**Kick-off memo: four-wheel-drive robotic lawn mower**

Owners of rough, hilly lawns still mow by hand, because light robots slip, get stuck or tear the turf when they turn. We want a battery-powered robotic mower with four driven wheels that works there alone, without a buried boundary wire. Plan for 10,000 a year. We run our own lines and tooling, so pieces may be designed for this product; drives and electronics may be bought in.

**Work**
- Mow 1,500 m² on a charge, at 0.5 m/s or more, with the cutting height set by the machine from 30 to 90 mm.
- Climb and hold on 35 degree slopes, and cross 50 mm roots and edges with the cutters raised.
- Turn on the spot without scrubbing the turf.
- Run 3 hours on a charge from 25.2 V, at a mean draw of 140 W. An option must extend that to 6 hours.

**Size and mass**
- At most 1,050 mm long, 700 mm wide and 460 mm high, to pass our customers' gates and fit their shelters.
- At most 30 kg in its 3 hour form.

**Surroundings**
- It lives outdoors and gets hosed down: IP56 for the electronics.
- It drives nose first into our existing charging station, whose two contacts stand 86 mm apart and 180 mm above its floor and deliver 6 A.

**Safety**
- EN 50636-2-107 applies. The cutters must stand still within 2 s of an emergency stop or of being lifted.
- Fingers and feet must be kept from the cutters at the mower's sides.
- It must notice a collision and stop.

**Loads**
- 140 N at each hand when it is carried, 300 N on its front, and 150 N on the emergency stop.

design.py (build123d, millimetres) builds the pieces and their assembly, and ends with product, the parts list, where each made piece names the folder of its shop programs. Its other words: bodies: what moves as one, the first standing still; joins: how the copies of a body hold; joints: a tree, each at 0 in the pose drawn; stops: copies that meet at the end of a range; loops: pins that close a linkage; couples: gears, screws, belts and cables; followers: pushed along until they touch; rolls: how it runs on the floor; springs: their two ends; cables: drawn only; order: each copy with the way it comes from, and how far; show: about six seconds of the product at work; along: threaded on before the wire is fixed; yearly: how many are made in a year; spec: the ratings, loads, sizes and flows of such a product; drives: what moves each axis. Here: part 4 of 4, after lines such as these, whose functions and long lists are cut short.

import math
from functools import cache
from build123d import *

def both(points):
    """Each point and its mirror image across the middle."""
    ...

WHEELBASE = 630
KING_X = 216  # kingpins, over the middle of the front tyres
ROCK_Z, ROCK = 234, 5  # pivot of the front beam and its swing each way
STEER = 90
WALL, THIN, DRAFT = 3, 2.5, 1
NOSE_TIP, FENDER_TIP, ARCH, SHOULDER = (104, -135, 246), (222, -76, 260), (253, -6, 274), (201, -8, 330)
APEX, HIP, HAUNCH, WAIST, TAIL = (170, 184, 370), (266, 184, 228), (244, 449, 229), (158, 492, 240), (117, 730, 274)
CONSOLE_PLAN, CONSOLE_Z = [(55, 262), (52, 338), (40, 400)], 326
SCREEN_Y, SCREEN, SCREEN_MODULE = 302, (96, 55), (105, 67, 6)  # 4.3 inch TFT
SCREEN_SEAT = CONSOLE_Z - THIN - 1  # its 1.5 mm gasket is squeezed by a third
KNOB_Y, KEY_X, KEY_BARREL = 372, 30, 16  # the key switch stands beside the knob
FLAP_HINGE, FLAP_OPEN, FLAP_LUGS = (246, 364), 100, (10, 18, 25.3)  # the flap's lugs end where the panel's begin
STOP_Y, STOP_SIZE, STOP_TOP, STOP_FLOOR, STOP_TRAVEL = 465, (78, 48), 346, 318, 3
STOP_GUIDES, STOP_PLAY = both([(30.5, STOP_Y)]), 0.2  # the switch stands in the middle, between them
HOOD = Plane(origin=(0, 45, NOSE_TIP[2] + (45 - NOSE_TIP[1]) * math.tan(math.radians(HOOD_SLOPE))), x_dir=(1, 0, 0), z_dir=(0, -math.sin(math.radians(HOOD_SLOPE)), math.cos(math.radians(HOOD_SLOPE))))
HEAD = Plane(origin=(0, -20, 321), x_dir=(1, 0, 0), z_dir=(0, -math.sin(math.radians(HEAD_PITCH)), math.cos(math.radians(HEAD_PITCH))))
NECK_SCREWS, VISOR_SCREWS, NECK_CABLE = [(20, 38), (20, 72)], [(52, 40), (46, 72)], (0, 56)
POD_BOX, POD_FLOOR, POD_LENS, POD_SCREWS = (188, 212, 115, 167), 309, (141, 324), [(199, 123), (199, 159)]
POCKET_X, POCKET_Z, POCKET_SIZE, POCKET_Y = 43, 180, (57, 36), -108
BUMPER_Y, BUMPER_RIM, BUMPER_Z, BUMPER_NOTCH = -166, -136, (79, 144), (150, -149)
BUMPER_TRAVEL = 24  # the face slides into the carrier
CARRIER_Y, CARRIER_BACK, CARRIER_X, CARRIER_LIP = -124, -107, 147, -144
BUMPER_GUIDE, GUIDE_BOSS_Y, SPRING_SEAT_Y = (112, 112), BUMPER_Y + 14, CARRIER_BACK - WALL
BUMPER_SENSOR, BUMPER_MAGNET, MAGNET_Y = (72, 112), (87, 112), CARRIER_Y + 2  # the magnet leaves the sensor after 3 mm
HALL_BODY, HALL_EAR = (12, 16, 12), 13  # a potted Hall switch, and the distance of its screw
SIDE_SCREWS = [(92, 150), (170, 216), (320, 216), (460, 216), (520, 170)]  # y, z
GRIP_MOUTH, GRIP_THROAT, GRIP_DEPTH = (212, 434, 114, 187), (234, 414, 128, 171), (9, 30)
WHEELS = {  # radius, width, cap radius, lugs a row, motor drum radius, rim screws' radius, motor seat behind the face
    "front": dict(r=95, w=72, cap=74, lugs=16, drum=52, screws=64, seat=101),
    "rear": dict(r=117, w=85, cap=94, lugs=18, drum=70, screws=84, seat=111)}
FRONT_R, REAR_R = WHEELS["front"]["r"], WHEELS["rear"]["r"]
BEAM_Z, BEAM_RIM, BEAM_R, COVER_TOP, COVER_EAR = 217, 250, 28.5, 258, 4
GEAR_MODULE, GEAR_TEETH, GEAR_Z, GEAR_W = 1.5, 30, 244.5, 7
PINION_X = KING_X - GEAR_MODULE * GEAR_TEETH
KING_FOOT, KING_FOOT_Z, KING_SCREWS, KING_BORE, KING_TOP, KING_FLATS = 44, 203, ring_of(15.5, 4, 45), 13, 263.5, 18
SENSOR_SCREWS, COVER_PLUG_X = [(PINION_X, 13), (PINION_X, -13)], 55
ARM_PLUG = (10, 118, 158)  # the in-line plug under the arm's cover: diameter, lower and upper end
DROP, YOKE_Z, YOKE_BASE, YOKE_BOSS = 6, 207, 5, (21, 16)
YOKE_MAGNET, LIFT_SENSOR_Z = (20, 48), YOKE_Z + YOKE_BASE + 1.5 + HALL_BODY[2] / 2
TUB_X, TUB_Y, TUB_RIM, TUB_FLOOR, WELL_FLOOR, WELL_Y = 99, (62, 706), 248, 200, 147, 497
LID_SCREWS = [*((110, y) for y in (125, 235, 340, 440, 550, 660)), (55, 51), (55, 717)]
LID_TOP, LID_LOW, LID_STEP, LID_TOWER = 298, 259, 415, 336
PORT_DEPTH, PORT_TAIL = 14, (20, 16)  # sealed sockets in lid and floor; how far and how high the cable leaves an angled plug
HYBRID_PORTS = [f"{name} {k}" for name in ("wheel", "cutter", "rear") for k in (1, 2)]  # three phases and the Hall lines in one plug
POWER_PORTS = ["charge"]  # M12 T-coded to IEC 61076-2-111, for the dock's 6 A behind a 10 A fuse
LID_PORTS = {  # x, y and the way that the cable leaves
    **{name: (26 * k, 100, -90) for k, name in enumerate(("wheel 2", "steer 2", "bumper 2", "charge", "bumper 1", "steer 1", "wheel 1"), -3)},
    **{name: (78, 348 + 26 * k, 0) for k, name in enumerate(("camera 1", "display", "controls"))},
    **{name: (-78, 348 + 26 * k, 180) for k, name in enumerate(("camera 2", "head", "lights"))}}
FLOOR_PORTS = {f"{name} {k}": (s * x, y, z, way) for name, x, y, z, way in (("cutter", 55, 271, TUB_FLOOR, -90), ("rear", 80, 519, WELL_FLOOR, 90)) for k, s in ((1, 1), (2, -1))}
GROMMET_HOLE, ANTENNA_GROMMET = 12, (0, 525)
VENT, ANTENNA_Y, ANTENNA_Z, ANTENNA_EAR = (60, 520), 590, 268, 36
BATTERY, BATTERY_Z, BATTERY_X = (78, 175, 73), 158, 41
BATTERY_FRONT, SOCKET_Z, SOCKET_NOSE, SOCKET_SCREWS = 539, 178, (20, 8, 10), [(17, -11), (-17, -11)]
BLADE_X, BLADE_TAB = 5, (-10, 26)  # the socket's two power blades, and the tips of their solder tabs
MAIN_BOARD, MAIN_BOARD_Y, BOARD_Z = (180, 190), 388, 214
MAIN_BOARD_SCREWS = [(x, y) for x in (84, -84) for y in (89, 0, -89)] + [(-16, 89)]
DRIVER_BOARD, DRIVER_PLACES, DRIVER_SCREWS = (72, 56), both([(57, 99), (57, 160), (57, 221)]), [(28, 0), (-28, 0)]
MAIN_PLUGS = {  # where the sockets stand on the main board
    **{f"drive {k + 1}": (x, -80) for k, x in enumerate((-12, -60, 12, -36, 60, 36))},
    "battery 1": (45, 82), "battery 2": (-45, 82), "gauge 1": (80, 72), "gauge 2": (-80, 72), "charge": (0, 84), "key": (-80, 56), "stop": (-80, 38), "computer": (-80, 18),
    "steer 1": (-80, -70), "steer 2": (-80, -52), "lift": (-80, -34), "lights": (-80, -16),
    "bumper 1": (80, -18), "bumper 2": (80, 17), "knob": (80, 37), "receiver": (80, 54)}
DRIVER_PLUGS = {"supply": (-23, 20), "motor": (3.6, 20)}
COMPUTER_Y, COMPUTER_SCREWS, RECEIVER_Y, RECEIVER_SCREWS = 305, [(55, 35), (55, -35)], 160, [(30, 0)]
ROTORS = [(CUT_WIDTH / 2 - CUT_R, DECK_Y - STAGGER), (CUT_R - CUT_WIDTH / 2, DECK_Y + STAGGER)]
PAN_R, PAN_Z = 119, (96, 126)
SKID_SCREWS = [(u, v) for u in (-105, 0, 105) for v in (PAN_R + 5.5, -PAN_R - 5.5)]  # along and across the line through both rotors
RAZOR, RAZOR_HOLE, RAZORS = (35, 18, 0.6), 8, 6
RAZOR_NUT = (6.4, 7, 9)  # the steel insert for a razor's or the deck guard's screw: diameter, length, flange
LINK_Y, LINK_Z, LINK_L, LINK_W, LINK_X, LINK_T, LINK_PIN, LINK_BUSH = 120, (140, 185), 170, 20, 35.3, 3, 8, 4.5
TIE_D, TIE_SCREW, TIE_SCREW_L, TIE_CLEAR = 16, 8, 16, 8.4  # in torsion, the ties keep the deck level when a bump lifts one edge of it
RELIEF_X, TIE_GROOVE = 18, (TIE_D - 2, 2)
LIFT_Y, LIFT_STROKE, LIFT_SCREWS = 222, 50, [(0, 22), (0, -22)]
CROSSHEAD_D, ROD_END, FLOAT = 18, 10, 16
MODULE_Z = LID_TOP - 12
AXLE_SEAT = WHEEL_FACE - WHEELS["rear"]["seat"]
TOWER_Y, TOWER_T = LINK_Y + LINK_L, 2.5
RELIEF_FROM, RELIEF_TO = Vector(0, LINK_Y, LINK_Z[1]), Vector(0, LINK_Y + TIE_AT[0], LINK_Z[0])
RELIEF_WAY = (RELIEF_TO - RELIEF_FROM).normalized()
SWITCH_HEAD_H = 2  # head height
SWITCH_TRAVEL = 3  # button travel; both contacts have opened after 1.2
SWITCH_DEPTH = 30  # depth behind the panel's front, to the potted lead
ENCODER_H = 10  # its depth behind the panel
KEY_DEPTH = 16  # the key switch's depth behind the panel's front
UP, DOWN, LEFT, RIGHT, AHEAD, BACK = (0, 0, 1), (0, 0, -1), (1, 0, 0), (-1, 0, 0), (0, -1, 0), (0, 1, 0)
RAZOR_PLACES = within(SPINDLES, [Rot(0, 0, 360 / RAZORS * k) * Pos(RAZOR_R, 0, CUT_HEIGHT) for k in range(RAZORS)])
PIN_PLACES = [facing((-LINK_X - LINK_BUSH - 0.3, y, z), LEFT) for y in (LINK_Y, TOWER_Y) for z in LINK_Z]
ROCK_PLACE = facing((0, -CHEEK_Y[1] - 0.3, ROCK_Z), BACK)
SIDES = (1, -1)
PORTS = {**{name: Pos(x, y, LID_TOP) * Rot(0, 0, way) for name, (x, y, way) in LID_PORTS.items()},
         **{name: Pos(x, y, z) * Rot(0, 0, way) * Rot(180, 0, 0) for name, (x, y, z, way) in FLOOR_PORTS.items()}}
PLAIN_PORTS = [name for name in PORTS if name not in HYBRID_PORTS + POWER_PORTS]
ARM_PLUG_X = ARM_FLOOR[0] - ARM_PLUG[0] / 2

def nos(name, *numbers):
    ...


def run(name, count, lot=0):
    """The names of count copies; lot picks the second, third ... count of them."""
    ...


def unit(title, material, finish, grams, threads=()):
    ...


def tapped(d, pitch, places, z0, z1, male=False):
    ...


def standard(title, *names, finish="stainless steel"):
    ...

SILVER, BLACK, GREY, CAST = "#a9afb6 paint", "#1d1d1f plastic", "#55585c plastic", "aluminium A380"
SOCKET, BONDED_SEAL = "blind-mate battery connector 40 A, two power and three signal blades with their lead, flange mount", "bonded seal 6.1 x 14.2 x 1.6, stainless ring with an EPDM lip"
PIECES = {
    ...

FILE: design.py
    "Battery socket": unit(SOCKET, "PBT-GF30 V0", BLACK, 11), "Socket blade": unit(SOCKET, "copper", "tin", 2.2),
    "Contact sleeve": unit("brass spacer 4.3 x 6 x 2.5", "brass", "brass", 0.3), "Bearing spacer": unit("spacer ring 20 x 24 x 4", "steel", "steel", 4),
    "Beam tape": unit("self-adhesive EPDM foam sealing tape 2.5 x 2", "foam", "black foam", 1), "Cable bush": unit("flanged cable bush 11 x 13 x 8, plastic", "acetal (POM)", GREY, 0.5),
    "Cover grommet": unit("membrane grommet for a 12 mm hole, 2.5 mm panel, cables 4 to 7, IP67", "rubber EPDM", "black rubber", 1),
    "Neck grommet": unit("rubber grommet for a 14 mm hole, 14 x 7, 3 mm panel", "rubber EPDM", "black rubber", 1), "Ring terminal": unit("ring terminal M4, 2.5 mm2", "copper", "tin", 0.6),
    **dict.fromkeys(("Hub washer", "Rod washer"), unit("large washer ISO 7093 5.3 x 15", "stainless steel", "stainless steel", 1.5)),
    "Bumper guide": unit("thread-forming shoulder screw 8 x 45, thread 5 x 10", "stainless steel", "stainless steel", 22, tapped(5, -2.2, [(0, 0)], GUIDE_BOSS_Y - CARRIER_BACK, GUIDE_BOSS_Y - CARRIER_BACK - 10, True)),
    "Razor screw": unit("shoulder screw 5 x 1, M4 x 8, with locking patch", "stainless steel", "stainless steel", 2, tapped(4, 0.7, [(0, 0)], -1, -9, True)),
    "Tie screw": unit("button head screw ISO 7380 M8 x 16, with locking patch", "stainless steel", "stainless steel", 9, tapped(TIE_SCREW, 1.25, [(0, 0)], 0, -TIE_SCREW_L, True)),
    **dict.fromkeys(("Razor insert", "Deck guard insert"), unit("flanged knurled press-in insert M4, 6.4 x 7", "stainless steel", "stainless steel", 1.5, tapped(4, 0.7, [(0, 0)], 0, RAZOR_NUT[1] + 1))),
    **standard("MAGNET 6x3", "Magnet", finish="nickel"), "Flap pin": unit("knurled hinge pin 3 x 16, stainless", "stainless steel", "stainless steel", 0.9),
    **standard("TAPPING 4.2x13", "Lid screw", "Hatch screw", "Tail guard screw", "Tower screw", "Lift screw", "Guard screw"),
    **standard("TAPPING 4.2x16", "Rim screw", "Side panel screw", "Nose screw", "Carrier screw", "Shell screw", "Neck screw", "Pod screw"),
    **standard("TAPPING 2.9x9.5", "Module screw", "Socket screw", "Antenna screw", "Board screw", "Cap screw", "Arm cover screw", "Bumper sensor screw", "Lift sensor screw", "Light screw", "Panel screw", "Camera screw", "Visor screw"),
    **standard("TAPPING 2.2x6.5", "Angle sensor screw"), **standard("TAPPING 2.9x6.5", "Display screw"), **standard("ISO7380 M6x16", "Axle bolt", "Frame bolt"),
    **standard("ISO7380 M5x14", "Kingpin screw", "Front motor screw"), **standard("ISO7380 M5x12", "Hub screw", "Rod screw"),
    **standard("ISO7380 M4x10", "Steering motor screw", "Contact screw", "Cutter motor screw", "Beam cover screw", "Deck guard screw"), **standard("ISO7380 M4x8", "Disc screw"),
    **standard("ISO10642 M5x16", "Rear motor screw"), **standard("ISO10642 M4x16", "Plate screw"), **standard("ISO10511 M4", "Plate nut"), **standard("ISO7089 M4", "Plate washer"),
    **standard("ISO4026 M4x6", "Hub set screw"), **standard("DIN6799 10", "Rock pin clip"), **standard("DIN6799 7", "Link pin clip"),
}

HANDS = list(enumerate(("left", "right")))
BODIES = {
    "chassis": ["Tub-1"],
    "yoke": ["Pivot yoke-1", *run("Yoke guide", 2), *run("Magnet", 2, 2), "Rock pin-1", "Rock pin clip-1"],
    "beam": ["Beam-1", "Beam tape-1", "Beam cover-1", *run("Beam bush", 2), *run("Beam cover screw", 12), *run("Bearing outer ring", 4), *run("Kingpin seal", 2), *run("Steering motor", 2),
             *run("Steering motor screw", 8), *run("Angle sensor", 2), *run("Angle sensor screw", 4), *run("Cover grommet", 2), *run("Neck seal", 2)],
    "bumper": ["Bumper face-1", *run("Bumper guide", 2), *run("Magnet", 2, 1)],
    "lift rod": ["Lift rod-1", "Rod washer-1", "Rod screw-1"], "crosshead": ["Crosshead-1"],
    **{name: [*run("Link", 2, k), *run("Link bush", 4, k), *run("Link tie", 1, k), *run("Tie screw", 2, k)] for k, name in enumerate(("lower links", "upper links"))},
    "deck": ["Deck pan-1", "Deck guard-1", *run("Deck guard insert", len(SKID_SCREWS)), *run("Deck guard screw", len(SKID_SCREWS)), "Deck tower-1", *run("Tower screw", 4), *run("Cutter motor", 2), *run("Cutter motor screw", 8), *run("Link pin", 2, 1), *run("Link pin clip", 2, 1)],
    "stop button": ["Stop button-1", *run("Stop guide", 2)], "stop switch": ["Stop plunger-1"], "key": ["Key-1"],
    "knob": ["Knob-1", "Knob screw-1", "Encoder shaft-1"], "flap": ["Display flap-1"],
    **{f"razor {k}": [f"Razor-{k}"] for k in range(1, 2 * RAZORS + 1)}}
JOINTS = [
    # The mower's weight keeps the yoke up against its guides' heads
    {"name": "wheel drop", "type": "slide", "on": "chassis", "moves": "yoke", "at": [0, 0, YOKE_Z], "axis": DOWN, "range": [0, DROP], "holds_by": "load"},
    {"name": "rock", "type": "hinge", "on": "yoke", "moves": "beam", "at": [0, 0, ROCK_Z], "axis": BACK, "range": [-ROCK, ROCK], "holds_by": "load"},
    {"name": "lift", "type": "slide", "on": "chassis", "moves": "lift rod", "at": [0, LIFT_Y, TUB_FLOOR], "axis": DOWN, "range": [0, LIFT_STROKE]},
    # The deck can't rise past its highest setting
    {"name": "deck float", "type": "slide", "on": "lift rod", "moves": "crosshead", "at": [0, LIFT_Y, LINK_Z[1]], "axis": UP, "range": [0, FLOAT], "after": {"lift": 35}},
    {"name": "upper links", "type": "hinge", "on": "chassis", "moves": "upper links", "at": [0, LINK_Y, LINK_Z[1]], "axis": RIGHT},
    {"name": "lower links", "type": "hinge", "on": "chassis", "moves": "lower links", "at": [0, LINK_Y, LINK_Z[0]], "axis": RIGHT},
    {"name": "deck", "type": "hinge", "on": "upper links", "moves": "deck", "at": [0, TOWER_Y, LINK_Z[1]], "axis": RIGHT},
    {"name": "bumper", "type": "slide", "on": "chassis", "moves": "bumper", "at": [0, CARRIER_Y, BUMPER_GUIDE[1]], "axis": BACK, "range": [0, BUMPER_TRAVEL]},
    {"name": "stop", "type": "slide", "on": "chassis", "moves": "stop button", "at": [0, STOP_Y, STOP_FLOOR], "axis": DOWN, "range": [0, STOP_TRAVEL]},
    {"name": "stop switch", "type": "slide", "on": "chassis", "moves": "stop switch", "at": [0, STOP_Y, STOP_FLOOR + SWITCH_HEAD_H], "axis": DOWN, "range": [0, SWITCH_TRAVEL]},
    {"name": "key", "type": "hinge", "on": "chassis", "moves": "key", "at": [KEY_X, KNOB_Y, CONSOLE_Z], "axis": UP, "range": [0, 90], "holds_by": ["Key switch-1", "Key-1"]},
    {"name": "knob", "type": "hinge", "on": "chassis", "moves": "knob", "at": [0, KNOB_Y, CONSOLE_Z], "axis": UP},
    {"name": "flap", "type": "hinge", "on": "chassis", "moves": "flap", "at": [0, *FLAP_HINGE], "axis": LEFT, "range": [0, FLAP_OPEN], "holds_by": "hand"}]
DRIVES = [{"joint": "lift", "by": ["Lift actuator-1", "Lift rod-1"], "rated": 250, "peak": 350, "speed": 3, "brake": True}]
COUPLES = []
for k, hand in HANDS:
    s, one = SIDES[k], lambda *names: [f"{name}-{k + 1}" for name in names]
    BODIES |= {
        f"{hand} arm": [*one("Kingpin", "Cable bush", "Wheel plug", "Bearing spacer", "Shim", "Steering gear", "Circlip", "Steering arm", "Arm cover", "Front motor axle"), *run("Bearing inner ring", 2, k),
                        *run("Kingpin screw", 4, k), *run("Arm cover screw", 2, k), *run("Front motor screw", 4, k)],
        f"{hand} pinion": one("Steering motor shaft", "Steering pinion", "Magnet"),
        f"{hand} front wheel": [*one("Front motor drum", "Front rim", "Front tyre", "Front cap"), *run("Rim screw", 6, k), *run("Cap screw", 3, k)],
        f"{hand} rear wheel": [*one("Rear motor drum", "Rear rim", "Rear tyre", "Rear cap"), *run("Rim screw", 6, k + 2), *run("Cap screw", 3, k + 2)],
        f"{hand} rotor": [*one("Cutter motor shaft", "Cutter hub", "Hub set screw", "Hub washer", "Hub screw", "Cutter disc"), *run("Disc screw", 3, k), *run("Razor insert", RAZORS, k), *run("Razor screw", RAZORS, k)]}
    JOINTS += [
        {"name": f"{hand} steering", "type": "hinge", "on": "beam", "moves": f"{hand} arm", "at": [s * KING_X, 0, BEAM_Z], "axis": UP, "range": [-STEER, STEER]},
        {"name": f"{hand} pinion", "type": "hinge", "on": "beam", "moves": f"{hand} pinion", "at": [s * PINION_X, 0, GEAR_Z], "axis": UP},
        {"name": f"{hand} front wheel", "type": "hinge", "on": f"{hand} arm", "moves": f"{hand} front wheel", "at": [s * KING_X, 0, FRONT_R], "axis": LEFT},
        {"name": f"{hand} rear wheel", "type": "hinge", "on": "chassis", "moves": f"{hand} rear wheel", "at": [s * KING_X, WHEELBASE, REAR_R], "axis": LEFT},
        {"name": f"{hand} rotor", "type": "hinge", "on": "deck", "moves": f"{hand} rotor", "at": [*ROTORS[k], PAN_Z[1]], "axis": UP},
        *({"name": f"razor {n + 1}", "type": "hinge", "on": f"{hand} rotor", "moves": f"razor {n + 1}", "at": tuple(RAZOR_PLACES[n].position), "axis": UP} for n in range(k * RAZORS, (k + 1) * RAZORS))]
    COUPLES.append({"follows": f"{hand} pinion", "drive": f"{hand} steering", "ratio": -1, "between": one("Steering pinion", "Steering gear")})
    DRIVES += [
        {"joint": f"{hand} steering", "by": one("Steering motor", "Steering motor shaft"), "rated": 4.8, "peak": 10, "speed": 90},
        {"joint": f"{hand} front wheel", "by": one("Front motor axle", "Front motor drum"), "rated": 6, "peak": 10, "speed": 360, "brake": True},
        {"joint": f"{hand} rear wheel", "by": one("Rear motor axle", "Rear motor drum"), "rated": 9, "peak": 15, "speed": 294, "brake": True},
        {"joint": f"{hand} rotor", "by": one("Cutter motor", "Cutter motor shaft"), "rated": 0.48, "peak": 0.7, "speed": 30000}]

# Machine screws come with a locking patch on their threads, which is neither drawn nor listed
JOINS = [
    ["Grommet-1", "Lid-1", "snap"], ["Neck grommet-1", "Neck-1", "snap"], *([name, "Beam cover-1", "snap"] for name in run("Cover grommet", 2)),
    *([name, "Beam cover-1", "press"] for name in run("Neck seal", 2)), *([name, "Front frame-1", "press"] for name in run("Guide bush", 4)),
    *([name, f"Cutter disc-{k + 1}", "press"] for k in (0, 1) for name in run("Razor insert", RAZORS, k)),
    *([name, "Deck pan-1", "press"] for name in run("Deck guard insert", len(SKID_SCREWS))),
    *([name, "Pivot yoke-1", "glue"] for name in run("Magnet", 2, 2)), ["Display gasket-1", "Display-1", "glue"],
    *([name, "Front frame-1", "snap"] for name in run("Buffer", 2)),
    *([name, "Beam-1", "press"] for name in [*run("Beam bush", 2), *run("Bearing outer ring", 4), *run("Kingpin seal", 2)]),
    *([f"Bearing inner ring-{k + 1}", f"Kingpin-{k // 2 + 1}", "press"] for k in range(4)), *([f"Link bush-{k + 1}", f"Link-{k // 2 + 1}", "press"] for k in range(8)),
    *([f"{a}-{k}", f"{b}-{k}", how] for k in (1, 2) for a, b, how in (
        ("Front tyre", "Front rim", "press"), ("Rear tyre", "Rear rim", "press"),
        ("Steering pinion", "Steering motor shaft", "glue"),  # the shaft's flat carries the torque
        ("Magnet", "Steering motor shaft", "glue"),  # these two are magnetised across, the others along their axis
        ("Cable bush", "Kingpin", "press"), ("Circlip", "Kingpin", "snap"))), ["Beam tape-1", "Beam-1", "glue"],
    *([name, "Bumper face-1", "glue"] for name in run("Magnet", 2, 1)), *([name, "Rear panel-1", "press"] for name in run("Flap pin", 2)),
    ["Head window-1", "Head housing-1", "glue"],
    ["Side camera-1", "Left pod-1", "glue"], ["Side camera-2", "Right pod-1", "glue"], ["Front LED tape-1", "Front light-1", "glue"], ["Tail LED tape-1", "Tail light-1", "glue"]]


def put(names, way=None, travel=40, **more):
    names = [names] if isinstance(names, str) else names
    return {"put": names, **({"from": list(way), "travel": travel} if way else {}), **more}


def group(name, steps, way, travel, **more):
    return [{"group": name, "steps": steps}, put("@" + name, way, travel, **more)]


def wheel_steps(k, end, lot):
    out, into = (SIDES[k], 0, 0), (-SIDES[k], 0, 0)
    n = lambda name: f"{end} {name}-{k + 1}"
    return [put(n("rim")), put(n("tyre"), out, 100), put(n("cap"), out), put(run("Cap screw", 3, lot), into, 90),
            put([n("motor drum"), n("motor axle")], into, 90), put(run("Rim screw", 6, lot), into)]


def kingpin_steps(k):
    """The bare kingpin is pressed into its lower bearing; it then centres the spacer, and the upper bearing is pressed on by both rings."""
    n = lambda name: f"{name}-{k + 1}"
    rings = lambda j: [f"Bearing outer ring-{2 * k + j}", f"Bearing inner ring-{2 * k + j}"]
    return [put(rings(1), DOWN), put(n("Kingpin seal"), DOWN), put(n("Kingpin"), DOWN, 60), put(n("Bearing spacer"), UP), put(rings(2), UP),
            put([n("Steering motor"), n("Steering motor shaft")], UP), put([f"Steering motor screw-{2 * j + k + 1}" for j in range(4)], DOWN),
            put(n("Shim"), UP), put(n("Steering gear"), UP), put(n("Circlip"), UP), put(n("Steering pinion"), UP), put(n("Magnet"), UP)]


def corner_steps(k):
    """The wheel's lead goes down through the kingpin, in-line plug first, before the arm shuts its slot."""
    into, n = (-SIDES[k], 0, 0), lambda name: f"{name}-{k + 1}"
    return [put(n("Cable bush"), UP), put(n("Steering arm"), DOWN, 20), put(run("Kingpin screw", 4, k), DOWN, 20),
            *group(f"front wheel {k + 1}", wheel_steps(k, "Front", k), (SIDES[k], 0, 0), 120), put(run("Front motor screw", 4, k), into),
            put(n("Wheel plug"), into), put(n("Arm cover"), into, 70), put(run("Arm cover screw", 2, k), into)]


def rotor_steps(k):
    n = lambda name: f"{name}-{k + 1}"
    plate = [put(n("Cutter disc")), put(run("Razor insert", RAZORS, k), UP), put(run("Razor", RAZORS, k), DOWN), put(run("Razor screw", RAZORS, k), DOWN)]
    motor = [put([n("Cutter motor"), n("Cutter motor shaft")]), put(n("Cutter hub"), DOWN), put(n("Hub washer"), DOWN), put(n("Hub screw"), DOWN), put(n("Hub set screw"), RIGHT)]
    return [*group(f"cutter {k + 1}", motor, UP, 100), put(run("Cutter motor screw", 4, k), DOWN), *group(f"disc {k + 1}", plate, DOWN, 40), put(run("Disc screw", 3, k), DOWN)]


def link_steps(k):
    arm = lambda j, way: [put(f"Link-{2 * k + j + 1}"), put(run("Link bush", 2, 2 * k + j), way, 10)]
    return [put(f"Link tie-{k + 1}"), *group(f"link {2 * k + 1}", arm(0, RIGHT), LEFT, 20), *[put("Crosshead-1", RIGHT, 90)] * k,
            *group(f"link {2 * k + 2}", arm(1, LEFT), RIGHT, 20),
            put(f"Tie screw-{2 * k + 1}", LEFT), put(f"Tie screw-{2 * k + 2}", RIGHT)]


def seal_steps(numbers, travel):
    return [put(nos("Limiter seal", *numbers), UP, travel), put(nos("Limiter", *numbers), UP, travel), *(put([f"Sealing washer-{k}", f"Sealing lip-{k}"], UP, travel) for k in numbers)]


def at_ports(piece, names):
    word = {"Panel socket": "socket", "Socket nut": "socket nut", "Cable plug": "cable plug"}[piece]
    return [f"{kind}-{k}" for kind, ports in ((piece, PLAIN_PORTS), (f"Hybrid {word}", HYBRID_PORTS), (f"Power {word}", POWER_PORTS)) for k, name in enumerate(ports, 1) if name in names]


def pod_steps(k, hand):
    return group(f"pod {k + 1}", [put(f"{hand} pod-1"), put(f"Side camera-{k + 1}", path=[[-3.5 * SIDES[k], 0, 0], [0, 0, 40]]), put(f"{hand} pod visor-1", UP)], UP, 60)


def side_steps(k, hand):
    out, into = (SIDES[k], 0, 0), (-SIDES[k], 0, 0)
    return [*group(f"side {k + 1}", [put(f"{hand} side panel-1"), put(f"{hand} guard-1", out), put(run("Guard screw", 3, k), into)], out, 170),
            put(run("Side panel screw", len(SIDE_SCREWS), k), out, 190)]


def clip_step(name, place):
    return put(name, tuple(-Plane(place).x_dir), 14)


def pin_steps(*numbers):
    return [put(nos("Link pin", *numbers), RIGHT, 230), *(clip_step(f"Link pin clip-{k}", PIN_PLACES[k - 1]) for k in numbers)]


HOOD_UP, HOOD_DOWN, HEAD_UP, HEAD_DOWN = (tuple(s * plane.z_dir) for plane in (HOOD, HEAD) for s in SIDES)
HEAD_BACK = HEAD.y_dir
ORDER = [
    put("Tub-1"), put(at_ports("Panel socket", FLOOR_PORTS), DOWN), put(at_ports("Socket nut", FLOOR_PORTS), UP, 110), put("Lift seal-1", UP), put(["Lift actuator-1", "Lift rod-1"], UP, 100), put(run("Lift screw", 2), UP, 130),
    *(put([f"Battery socket-{k + 1}", *run("Socket blade", 2, k)], UP, 100) for k in (0, 1)), put(run("Socket screw", 4), UP, 100),
    put("Rear axle-1", DOWN), *seal_steps(range(1, 9), 110), put(run("Axle bolt", 8), UP, 110), put("Tail guard-1", DOWN), put(run("Tail guard screw", 4), DOWN, 60),
    *group("front end", [
        put("Front frame-1"), put(run("Buffer", 2), UP), put(run("Guide bush", 2), UP), put(run("Guide bush", 2, 1), DOWN),
        *group("beam", [put("Beam-1"), put("Beam bush-1", BACK), put("Beam bush-2", AHEAD), *kingpin_steps(0), *kingpin_steps(1), put("Beam tape-1", UP),
                        *group("cover", [put("Beam cover-1"), put([*run("Neck seal", 2), *run("Cover grommet", 2)], UP)], UP, 40), put(run("Beam cover screw", 12), UP),
                        put(run("Angle sensor", 2), UP), put(run("Angle sensor screw", 4), UP), *corner_steps(0), *corner_steps(1),
                        *group("yoke", [put("Pivot yoke-1"), put(run("Magnet", 2, 2), UP)], DOWN, 50), put("Rock pin-1", AHEAD, 90), clip_step("Rock pin clip-1", ROCK_PLACE)], UP, 260),
        put(run("Yoke guide", 2), DOWN, 80), put(run("Lift sensor", 2), UP), put(run("Lift sensor screw", 2), UP),
        *group("nose", [put("Nose-1"), put(run("Contact cheeks", 2), AHEAD), put(run("Contact bar", 2), AHEAD), put(run("Contact sleeve", 2), BACK), put(run("Ring terminal", 2), BACK), put(run("Contact screw", 2), BACK)], AHEAD, 80),
        put(run("Nose screw", 2), BACK, 20),
        *group("carrier", [put("Bumper carrier-1"), put(run("Bumper sensor", 2), BACK), put(run("Bumper sensor screw", 2), BACK)], AHEAD, 60),
        put(run("Carrier screw", 4), AHEAD, 60), put(run("Bumper spring", 2), AHEAD), *group("bumper", [put("Bumper face-1"), put(run("Magnet", 2, 1), BACK)], AHEAD, 60),
        put(run("Bumper guide", 2), BACK)], None, 0, path=[[0, 0, -1], [0, -120, 0]]),
    *seal_steps(range(9, 13), 60), put(run("Frame bolt", 4), UP, 60),
    *group("upper links", link_steps(1), DOWN, 110), put("Rod washer-1", DOWN, 90), put("Rod screw-1", DOWN, 90),
    *group("lower links", link_steps(0), DOWN, 60), *pin_steps(1, 2), put(run("Relief spring", 2), DOWN, 100),
    *group("deck", [put("Deck pan-1"), put(run("Deck guard insert", len(SKID_SCREWS)), UP), put("Deck tower-1", UP), put(run("Tower screw", 4), UP, 80), *rotor_steps(0), *rotor_steps(1),
                    put("Deck guard-1", DOWN), put(run("Deck guard screw", len(SKID_SCREWS)), DOWN)], DOWN, 110),
    *pin_steps(3, 4), *(put(at_ports("Cable plug", [f"cutter {k + 1}"]), path=[[0, 0, -10], [0, -60, 0], [220 * s, 0, 0]]) for k, s in enumerate(SIDES)),
    put(["Main board-1", *run("Driver board", 6)], UP, 130), put(run("Board screw", len(MAIN_BOARD_SCREWS) + 12), UP, 130), put("Seal cord-1", UP),
    *group("lid", [put("Lid-1"), put(["Vision computer-1", "Receiver-1"], DOWN, 60), put(run("Module screw", 6), DOWN, 60), put([*at_ports("Panel socket", LID_PORTS), "Grommet-1", "Vent-1", "Antenna-1"], UP),
                   put([*at_ports("Socket nut", LID_PORTS), "Vent nut-1"], DOWN), put(run("Antenna screw", 2), UP)], UP, 100),
    put(run("Lid screw", 2 * len(LID_SCREWS)), UP), *side_steps(0, "Left"), *side_steps(1, "Right"),
    put(at_ports("Cable plug", LID_PORTS), UP),  # the top's six leads reach their sockets while it lies beside the chassis
    *group("top", [
        put("Shell-1"),
        *group("panel", [put("Rear panel-1"), *group("display", [put("Display-1"), put("Display gasket-1", UP)], DOWN, 40), put(run("Display screw", 4), DOWN), put(["Encoder-1", "Encoder shaft-1"], DOWN), put("Encoder nut-1", UP), put("Knob-1", UP), put("Knob screw-1", BACK, 18),
                         put(["Key switch-1", "Key-1"], UP, 70), put("Key switch nut-1", DOWN), put(["Stop switch-1", "Stop plunger-1"], UP, 70), put("Stop switch nut-1", DOWN),
                         put(run("Stop spring", 2), UP), put("Stop button-1", UP), put(run("Stop guide", 2), DOWN),
                         put("Display flap-1", UP), put("Flap pin-1", LEFT, 20), put("Flap pin-2", RIGHT, 20)], DOWN, 190),
        put(run("Panel screw", 6), DOWN),
        *group("front light", [put("Front light-1"), put("Front LED tape-1", BACK, 20)], DOWN, 40), *group("tail light", [put("Tail light-1"), put("Tail LED tape-1", AHEAD, 30)], DOWN, 40),
        put(run("Light screw", 6), DOWN), *pod_steps(0, "Left"), *pod_steps(1, "Right"), put(run("Pod screw", 4), DOWN),
        *group("neck", [put("Neck-1"), put("Neck grommet-1", HOOD_DOWN)], HOOD_UP, 40), put(run("Plate screw", 4), HOOD_UP, 60), put(run("Plate washer", 4), HOOD_DOWN), put(run("Plate nut", 4), HOOD_DOWN),
        *group("head", [put("Head housing-1"), put("Stereo camera-1", path=[list(HEAD_BACK * 6), list(HEAD.z_dir * 50)]), put(run("Camera screw", 2), HEAD_UP), put("Head window-1", tuple(-HEAD_BACK)),
                        put("Visor-1", HEAD_UP), put(run("Visor screw", 4), HEAD_DOWN, 50)], HEAD_UP, 60),
        put(run("Neck screw", 4), HEAD_DOWN, 140)], UP, 200),
    put(run("Shell screw", 4), DOWN, 70),

    *(step for k in (0, 1) for step in (
        *group(f"rear wheel {k + 1}", wheel_steps(k, "Rear", k + 2), (SIDES[k], 0, 0), 60), put(run("Rear motor screw", 4, k), (-SIDES[k], 0, 0), 20))),
    put(at_ports("Cable plug", ("rear 1", "rear 2")), DOWN), put("Battery-1", BACK, 200), put("Hatch gasket-1", BACK), put("Hatch-1", BACK), put(run("Hatch screw", 4), BACK)]

# Packs: 25.2 V -> socket in the bay -> a 30 A fuse and a relay a pack -> battery rail. The controller reads each pack's voltage, thermistor and gauge, and closes one relay, or both once the packs agree.
# Keyed rail, 2 A: either pack or the dock -> a diode each -> 3 A fuse -> key switch. It feeds all relay coils, the driver boards' logic, and the converters for 5 V, 3 A and 3.3 V, 0.5 A. Key out: all relays are open.
# Charging contacts: 6 A through a 10 A fuse, two diodes and the controller's switch; it reads their voltage, and so knows that it has docked.
# Run line: keyed rail -> one opening contact of the stop switch. It holds the wheel relay and lifts the four wheel brakes (5 W each, by a switch on their driver boards), so STOP drops them by itself.
# The controller reads the other contact, and keeps the relays off until the knob is pushed.
# Down line: run line -> first lift sensor. It holds the cutter relay. The controller reads both lift sensors; tilt comes from the receiver's inertial unit.
# Wheel rail, behind its relay: driver boards 1 to 4 (5 A and 8 A peak, Hall sensors), three bridges on the main board for steering and lift (2.5 A), and the lights (0.5 A fuse).
# Cutter rail, behind its changeover relay: driver boards 5 and 6 (14 A peak). The controllers keep the sum of both rails under 24 A, so the motors don't all peak together.
# At STOP or when lifted, the cutter relay lays that rail on 1.1 ohm, which brakes the rotors (98 J each) to 37% in 1 s; their drivers see the down line fall, then short the windings: standstill in 1.4 s.
# Angle sensors and the lift's potentiometer: through dividers to the controller; the steering's zero is stored at the end of the line. Bumper sensors, knob, receiver: its inputs. Sensors' 5 V: 0.5 A fuse.
# Cameras and display: the vision computer. Every lead from outside ends in a plug on a sealed socket of lid or floor (wheels and cutters: M16, 16 A a phase); a steering motor's lead passes its grommet with its two push-on terminals.
def cable(d, *stops, finish="black rubber"):
    """Through points, which lie on the chassis unless a body's name stands before them."""
    body, points = "chassis", []
    for stop in stops:
        if isinstance(stop, str):
            body = stop
        else:
            points.append((body, Vector(stop)))
    ways = [sum(((b - a).normalized() / (b - a).length for (_, a), (_, b) in zip(near, near[1:])), Vector()).normalized() for near in (points[max(k - 1, 0):k + 2] for k in range(len(points)))]
    return {"d": d, "finish": finish, "through": [[name, [round(v, 1) for v in p], [round(v, 2) for v in way]] for (name, p), way in zip(points, ways)]}


def socket(x, y):
    return [(x, y, BOARD_Z + 40), (x, y, BOARD_Z + 18), (x, y, BOARD_Z + 1.6)]


def main_socket(name):
    x, y = MAIN_PLUGS[name]
    return socket(x, MAIN_BOARD_Y + y)[y > 30:]


def driver_socket(k, name):
    return socket(DRIVER_PLACES[k][0] + DRIVER_PLUGS[name][0], DRIVER_PLACES[k][1] + DRIVER_PLUGS[name][1])


def to_port(name):
    """The last points of a lead that ends in this socket's plug."""
    reach, high = PORT_TAIL
    return [tuple((PORTS[name] * Pos(reach + more, 0, high)).position) for more in (10, 0)]


def from_port(name):
    return [tuple((PORTS[name] * Pos(0, 0, -PORT_DEPTH - more)).position) for more in (0, 10)]


def service_loop(name, lane):
    """400 of slack in the shell's wing, so that the top can be laid beside the chassis."""
    x, y, _ = LID_PORTS[name]
    s, out = math.copysign(1, x), 8 * lane
    return [(s * (a + out), b, c) for a, b, c in ((128, 285, 308), (145, 225, 280), (155, 260, 232), (155, 365, 225), (146, 400, 255), (122, y + 12, 296))] + to_port(name)


def to_computer(x):
    return [(x, COMPUTER_Y + 55, MODULE_Z - 12), (x, COMPUTER_Y + 38, MODULE_Z - 12)]


CABLES = []
for k, hand in HANDS:
    s, n = SIDES[k], k + 1
    m = lambda *points: [(s * x, y, z) for x, y, z in points]
    (rx, ry), plug_x, bay = ROTORS[k], KING_X + ARM_PLUG_X, s * BATTERY_X
    CABLES += [
        cable(5, f"{hand} arm", *m((149, 0, FRONT_R), (143, 0, FRONT_R + 2), (plug_x, 0, ARM_PLUG[1] - 10), (plug_x, 0, ARM_PLUG[1]))),
        # Nothing grips the wheel's lead from the kingpin's slot to its plug: these 450 mm, with a turn above the kingpin, take up the steering
        cable(5, f"{hand} arm", *m((plug_x, 0, ARM_PLUG[2]), (plug_x, 0, 170), (151, 0, 195), (178, 0, 206.2), (200, 0, 206.5), (212, 0, 209.5), (KING_X, 0, 222), (KING_X, 0, 245), (KING_X, 0, KING_TOP)),
              "beam", *m((208, -8, 279), (188, -24, 281), (166, -4, 280), (178, 20, 278), (198, 12, 274), (194, -12, 272), (170, -20, 271), (135, -8, 273), (110, 15, 276)), "chassis", *m((86, 48, 300)), *to_port(f"wheel {n}")),
        cable(5, *from_port(f"wheel {n}"), *driver_socket(k, "motor")),
        cable(4, "beam", *m((PINION_X - 100, 0, 237), (60, 0, 240), (COVER_PLUG_X, 0, 251), (COVER_PLUG_X, 0, 264), (50, 20, 280)), "chassis", *m((50, 50, 301)), *to_port(f"steer {n}")),
        cable(3, "beam", *m((PINION_X - 7, 0, COVER_TOP + 4), (140, 8, 265), (95, 16, 268)), "chassis", *m((60, 50, 298)), *to_port(f"steer {n}")),
        cable(5, *from_port(f"steer {n}"), (s * 50, 130, 266), (-40 - 15 * k, 200, 266), (-70 - 6 * k, 270, 266), *main_socket(f"steer {n}")),
        cable(3, *m((BUMPER_SENSOR[0], CARRIER_Y + 9, BUMPER_SENSOR[1]), (76, -106, 101), (90, -96, 100), (95, -76, 116), (95, -54, 142), (95, -48, 188), (92, -20, 203.5), (88, 28, 206), (50, 39, 216), (41, 38, 232), (34, 41, 252), (28, 50, 298)),
              *to_port(f"bumper {n}")),
        cable(3, *m((*YOKE_MAGNET, LIFT_SENSOR_Z + HALL_BODY[2] / 2), (21, 47, 240), (23, 48, 270), (24, 54, 300)), *to_port(f"bumper {n}")),
        cable(4, *from_port(f"bumper {n}"), (s * 26, 132, 262), (40 + 8 * k, 250, 254), (72, 330, 256), *main_socket(f"bumper {n}")),
        cable(3, *m((POCKET_X, POCKET_Y + 3, POCKET_Z + 12), (34, -101, 202), (30, -84, 206), (38, -50, 206), (42, 20, 206.5), (42, 35, 212), (36, 37, 230), (24, 41, 246), (10, 43, 268), (4, 54, 300)), *to_port("charge"),
              finish="red plastic" if s > 0 else "black rubber"),
        cable(6, *m((AXLE_SEAT - 2, WHEELBASE, REAR_R), (112, WHEELBASE, REAR_R), (86, WHEELBASE - 18, 117), (80, 580, 120)), *to_port(f"rear {n}")),
        cable(6, *from_port(f"rear {n}"), *m((80, 516, 205), (72, 494, 240), (66, 440, 246), (68, 380, 250), (66, 250, 256)), *driver_socket(2 + k, "motor")),
        cable(7, "deck", *([(rx, ry - 36, 165), (rx + 2, ry - 60, 164), (rx + 2, ry - 84, 164)] if s > 0 else [(rx, ry - 36, 165), (rx + 4, ry - 90, 150), (rx + 8, ry - 140, 158)]),
              "chassis", *m(*([(78, 170, 173), (52, 196, 182)] if s > 0 else [(76, 200, 172), (57, 220, 183)])), *to_port(f"cutter {n}")),
        cable(7, *from_port(f"cutter {n}"), *m((57, 266, 256)), *driver_socket(4 + k, "motor")),
        cable(3, *m((POD_BOX[1] - 15, POD_LENS[0], POD_LENS[1] - 4), (POD_BOX[0] + 7, POD_LENS[0], POD_FLOOR + 3), (POD_BOX[0] + 7, POD_LENS[0], POD_FLOOR - 8), (165, 190, 300), (130, 250, 322)), *service_loop(f"camera {n}", 0)),
        cable(3, *from_port(f"camera {n}"), *to_computer(s * 45)),
        cable(3, (bay, BATTERY_FRONT - 19, SOCKET_Z + 10), (bay + s * 6, BATTERY_FRONT - 27, 204), (s * 66, 492, 236), *main_socket(f"gauge {n}")),
        *(cable(4.5, (bay + t * BLADE_X, BATTERY_FRONT + BLADE_TAB[0], SOCKET_Z + BLADE_TAB[1]), (bay + t * BLADE_X, BATTERY_FRONT - 13, 222), (s * 43 + t * 4, 502, 241),
                *((x + t * 3.6, y, z) for x, y, z in main_socket(f"battery {n}")), finish=finish) for t, finish in zip(SIDES, ("red plastic", "black rubber")))]
CABLES += [cable(7, *driver_socket(k, "supply")[::-1], (x * 0.7, 262, 252 - k // 2 * 7), (MAIN_PLUGS[f"drive {k + 1}"][0], 294, 246), *main_socket(f"drive {k + 1}")[1:], finish="red plastic") for k, (x, _) in enumerate(DRIVER_PLACES)]
CABLES += [
    cable(5, *from_port("charge"), (14, 130, 262), (26, 220, 246), (20, 270, 244), (8, 330, 244), (3, 440, 246), *main_socket("charge"), finish="red plastic"),
    cable(5, (-17, LIFT_Y, 285), (-38, LIFT_Y + 12, 280), (-66, 262, 262), (-72, 330, 260), *main_socket("lift")),
    cable(5, *(tuple(HEAD.from_local_coords(p)) for p in ((0, 24, 24), (0, 44, 22), (*NECK_CABLE, 6), (*NECK_CABLE, -8))), (-4, 42, 306), (-40, 52, 306), (-95, 66, 306), (-110, 130, 318), (-118, 240, 322), *service_loop("head", 1)),
    cable(5, *from_port("head"), *to_computer(-30)),
    cable(3, (-20, NOSE_TIP[1] + 5.5, 229), (-20, -112, 232), (-20, -70, 254), (-60, 0, 286), (-108, 60, 304), (-118, 130, 314), (-128, 240, 316), *service_loop("lights", 2)),
    cable(3, (-30, TAIL[1] - 4.5, 258), (-30, 714, 259), (-36, 698, 265), (-70, 600, 272), (-108, 470, 290), (-116, 420, 294), (-120, 330, 298), *service_loop("lights", 2)),
    cable(4, *from_port("lights"), *main_socket("lights")),
    cable(3, (0, ANTENNA_Y - 28, ANTENNA_Z + 4), (0, 538, 273), (*ANTENNA_GROMMET, LID_LOW + 3), (*ANTENNA_GROMMET, LID_LOW - 5), (8, 505, 245), (30, 420, 248), (66, 360, 258), (70, 250, 276), (30, 196, 277), (15, RECEIVER_Y + 18, MODULE_Z - 6)),
    cable(3, (-15, RECEIVER_Y + 18, MODULE_Z - 6), (-28, 200, 266), (-26, 240, 246), (-6, 290, 238), (50, 400, 244), *main_socket("receiver")),
    cable(3, (15, SCREEN_Y + 30, SCREEN_SEAT - SCREEN_MODULE[2]), (30, 328, 308), (80, 315, 308), *service_loop("display", 1)),
    cable(3, *from_port("display"), *to_computer(20)),
    cable(3, (0, KNOB_Y, CONSOLE_Z - THIN - ENCODER_H), (4, 356, 304), (40, 335, 303), (85, 322, 303), *service_loop("controls", 2)),
    cable(3, (KEY_X, KNOB_Y, CONSOLE_Z - KEY_DEPTH), (34, 360, 303), (52, 336, 303), (85, 326, 303), *service_loop("controls", 2)),
    cable(4, (0, STOP_Y, STOP_FLOOR - SWITCH_DEPTH), (8, STOP_Y - 4, 274), (32, 442, 282), (48, 418, 305), (58, 380, 305), (62, 342, 305), (88, 328, 305), *service_loop("controls", 2), finish="yellow plastic"),
    cable(3, *from_port("controls"), *main_socket("knob")),
    *(cable(3, *from_port("controls"), (40, 404, 256), (-50, 410, 252), *main_socket(name), finish="yellow plastic") for name in ("stop", "key")),
    cable(5, *to_computer(-15)[::-1], (-40, 385, 264), (-68, 398, 262), *main_socket("computer"))]


product = {
    "name": "Four-wheel-drive robot mower", "yearly": 10000,
    "pieces": PIECES, "bodies": BODIES, "joins": JOINS, "joints": JOINTS, "drives": DRIVES, "couples": COUPLES,
    "loops": [{"between": ["lower links", "deck"], "at": [0, TOWER_Y, LINK_Z[0]], "axis": LEFT},
              {"between": ["upper links", "crosshead"], "type": "slot", "at": [0, LIFT_Y, LINK_Z[1]], "axis": LEFT, "along": BACK}],
    "followers": [{"joint": "deck float", "between": ["Crosshead-1", "Rod washer-1"], "toward": -1},
                  {"joint": "stop switch", "between": ["Stop plunger-1", "Stop button-1"], "toward": -1}],
    "stops": [{"joint": "wheel drop", "at": 0, "between": ["Yoke guide-1", "Guide bush-3"]}, {"joint": "wheel drop", "at": DROP, "between": ["Pivot yoke-1", "Guide bush-1"]},
              {"joint": "rock", "at": ROCK, "between": ["Beam-1", "Buffer-1"]}, {"joint": "rock", "at": -ROCK, "between": ["Beam-1", "Buffer-2"]},
              {"joint": "bumper", "at": 0, "between": ["Bumper guide-1", "Bumper carrier-1"]}, {"joint": "bumper", "at": BUMPER_TRAVEL, "between": ["Bumper face-1", "Bumper carrier-1"]},
              {"joint": "stop", "at": 0, "between": ["Stop guide-1", "Rear panel-1"]}, {"joint": "stop", "at": STOP_TRAVEL, "between": ["Stop button-1", "Rear panel-1"]},
              {"joint": "deck float", "at": 0, "between": ["Crosshead-1", "Rod washer-1"]}, {"joint": "deck float", "at": FLOAT, "between": ["Crosshead-1", "Lift rod-1"]},
              *({"joint": "flap", "at": at, "between": ["Display flap-1", "Rear panel-1"]} for at in (0, FLAP_OPEN))],
    "springs": [*({"copy": f"Relief spring-{k + 1}", "from": ["chassis", tuple(RELIEF_FROM + RELIEF_WAY * LINK_PIN / 2 + Vector(s * RELIEF_X, 0, 0))],
                   "to": ["lower links", tuple(RELIEF_TO - RELIEF_WAY * TIE_D / 2 + Vector(s * RELIEF_X, 0, 0))]} for k, s in enumerate(SIDES)),
                *({"copy": f"Bumper spring-{k + 1}", "from": ["chassis", [x, SPRING_SEAT_Y, z]], "to": ["bumper", [x, BUMPER_Y + WALL, z]]} for k, (x, z) in enumerate(both([BUMPER_GUIDE]))),
                *({"copy": f"Stop spring-{k}", "from": ["chassis", [*at, STOP_FLOOR]], "to": ["stop button", [*at, STOP_TOP - THIN]]} for k, at in enumerate(STOP_GUIDES, 1))],
    "rolls": {"along": AHEAD, "wheels": [[f"{hand} {end} wheel", f"{end.title()} tyre-{k + 1}"] for k, hand in HANDS for end in WHEELS]},
    "cables": CABLES, "order": ORDER,
    "show": [{"light": True, "seconds": 0.3}, {"move": {"lift": 35, "left rotor": -720, "right rotor": -720}, "seconds": 1.2},
             {"move": {"roll": 400, "left rotor": -2880, "right rotor": -2880}, "seconds": 1.8, "steady": True},
             {"move": {"left steering": 60, "right steering": 45, "left rotor": -3960, "right rotor": -3960}, "seconds": 0.9},
             {"move": {"left steering": -45, "right steering": -60, "left rotor": -5040, "right rotor": -5040}, "seconds": 1.1},
             {"move": {"left steering": 0, "right steering": 0, "lift": 0, "left rotor": -5400, "right rotor": -5400}, "seconds": 1}],
    "spec": {"grams": 26500, "volts": 25.2, "watts": 140, "run_hours": 3,
             "ip": 56,
             "loads": [*({"on": f"{hand.title()} side panel-1", "newtons": 140, "way": UP, "at": [SIDES[k] * 235, 324, GRIP_THROAT[3]]} for k, hand in HANDS),  # carried by its grips
                       {"on": "Bumper face-1", "newtons": 300, "way": BACK, "at": [0, BUMPER_Y, BUMPER_GUIDE[1]]},
                       {"on": "Stop button-1", "newtons": 150, "way": DOWN, "at": [0, STOP_Y, STOP_TOP]}]},
}
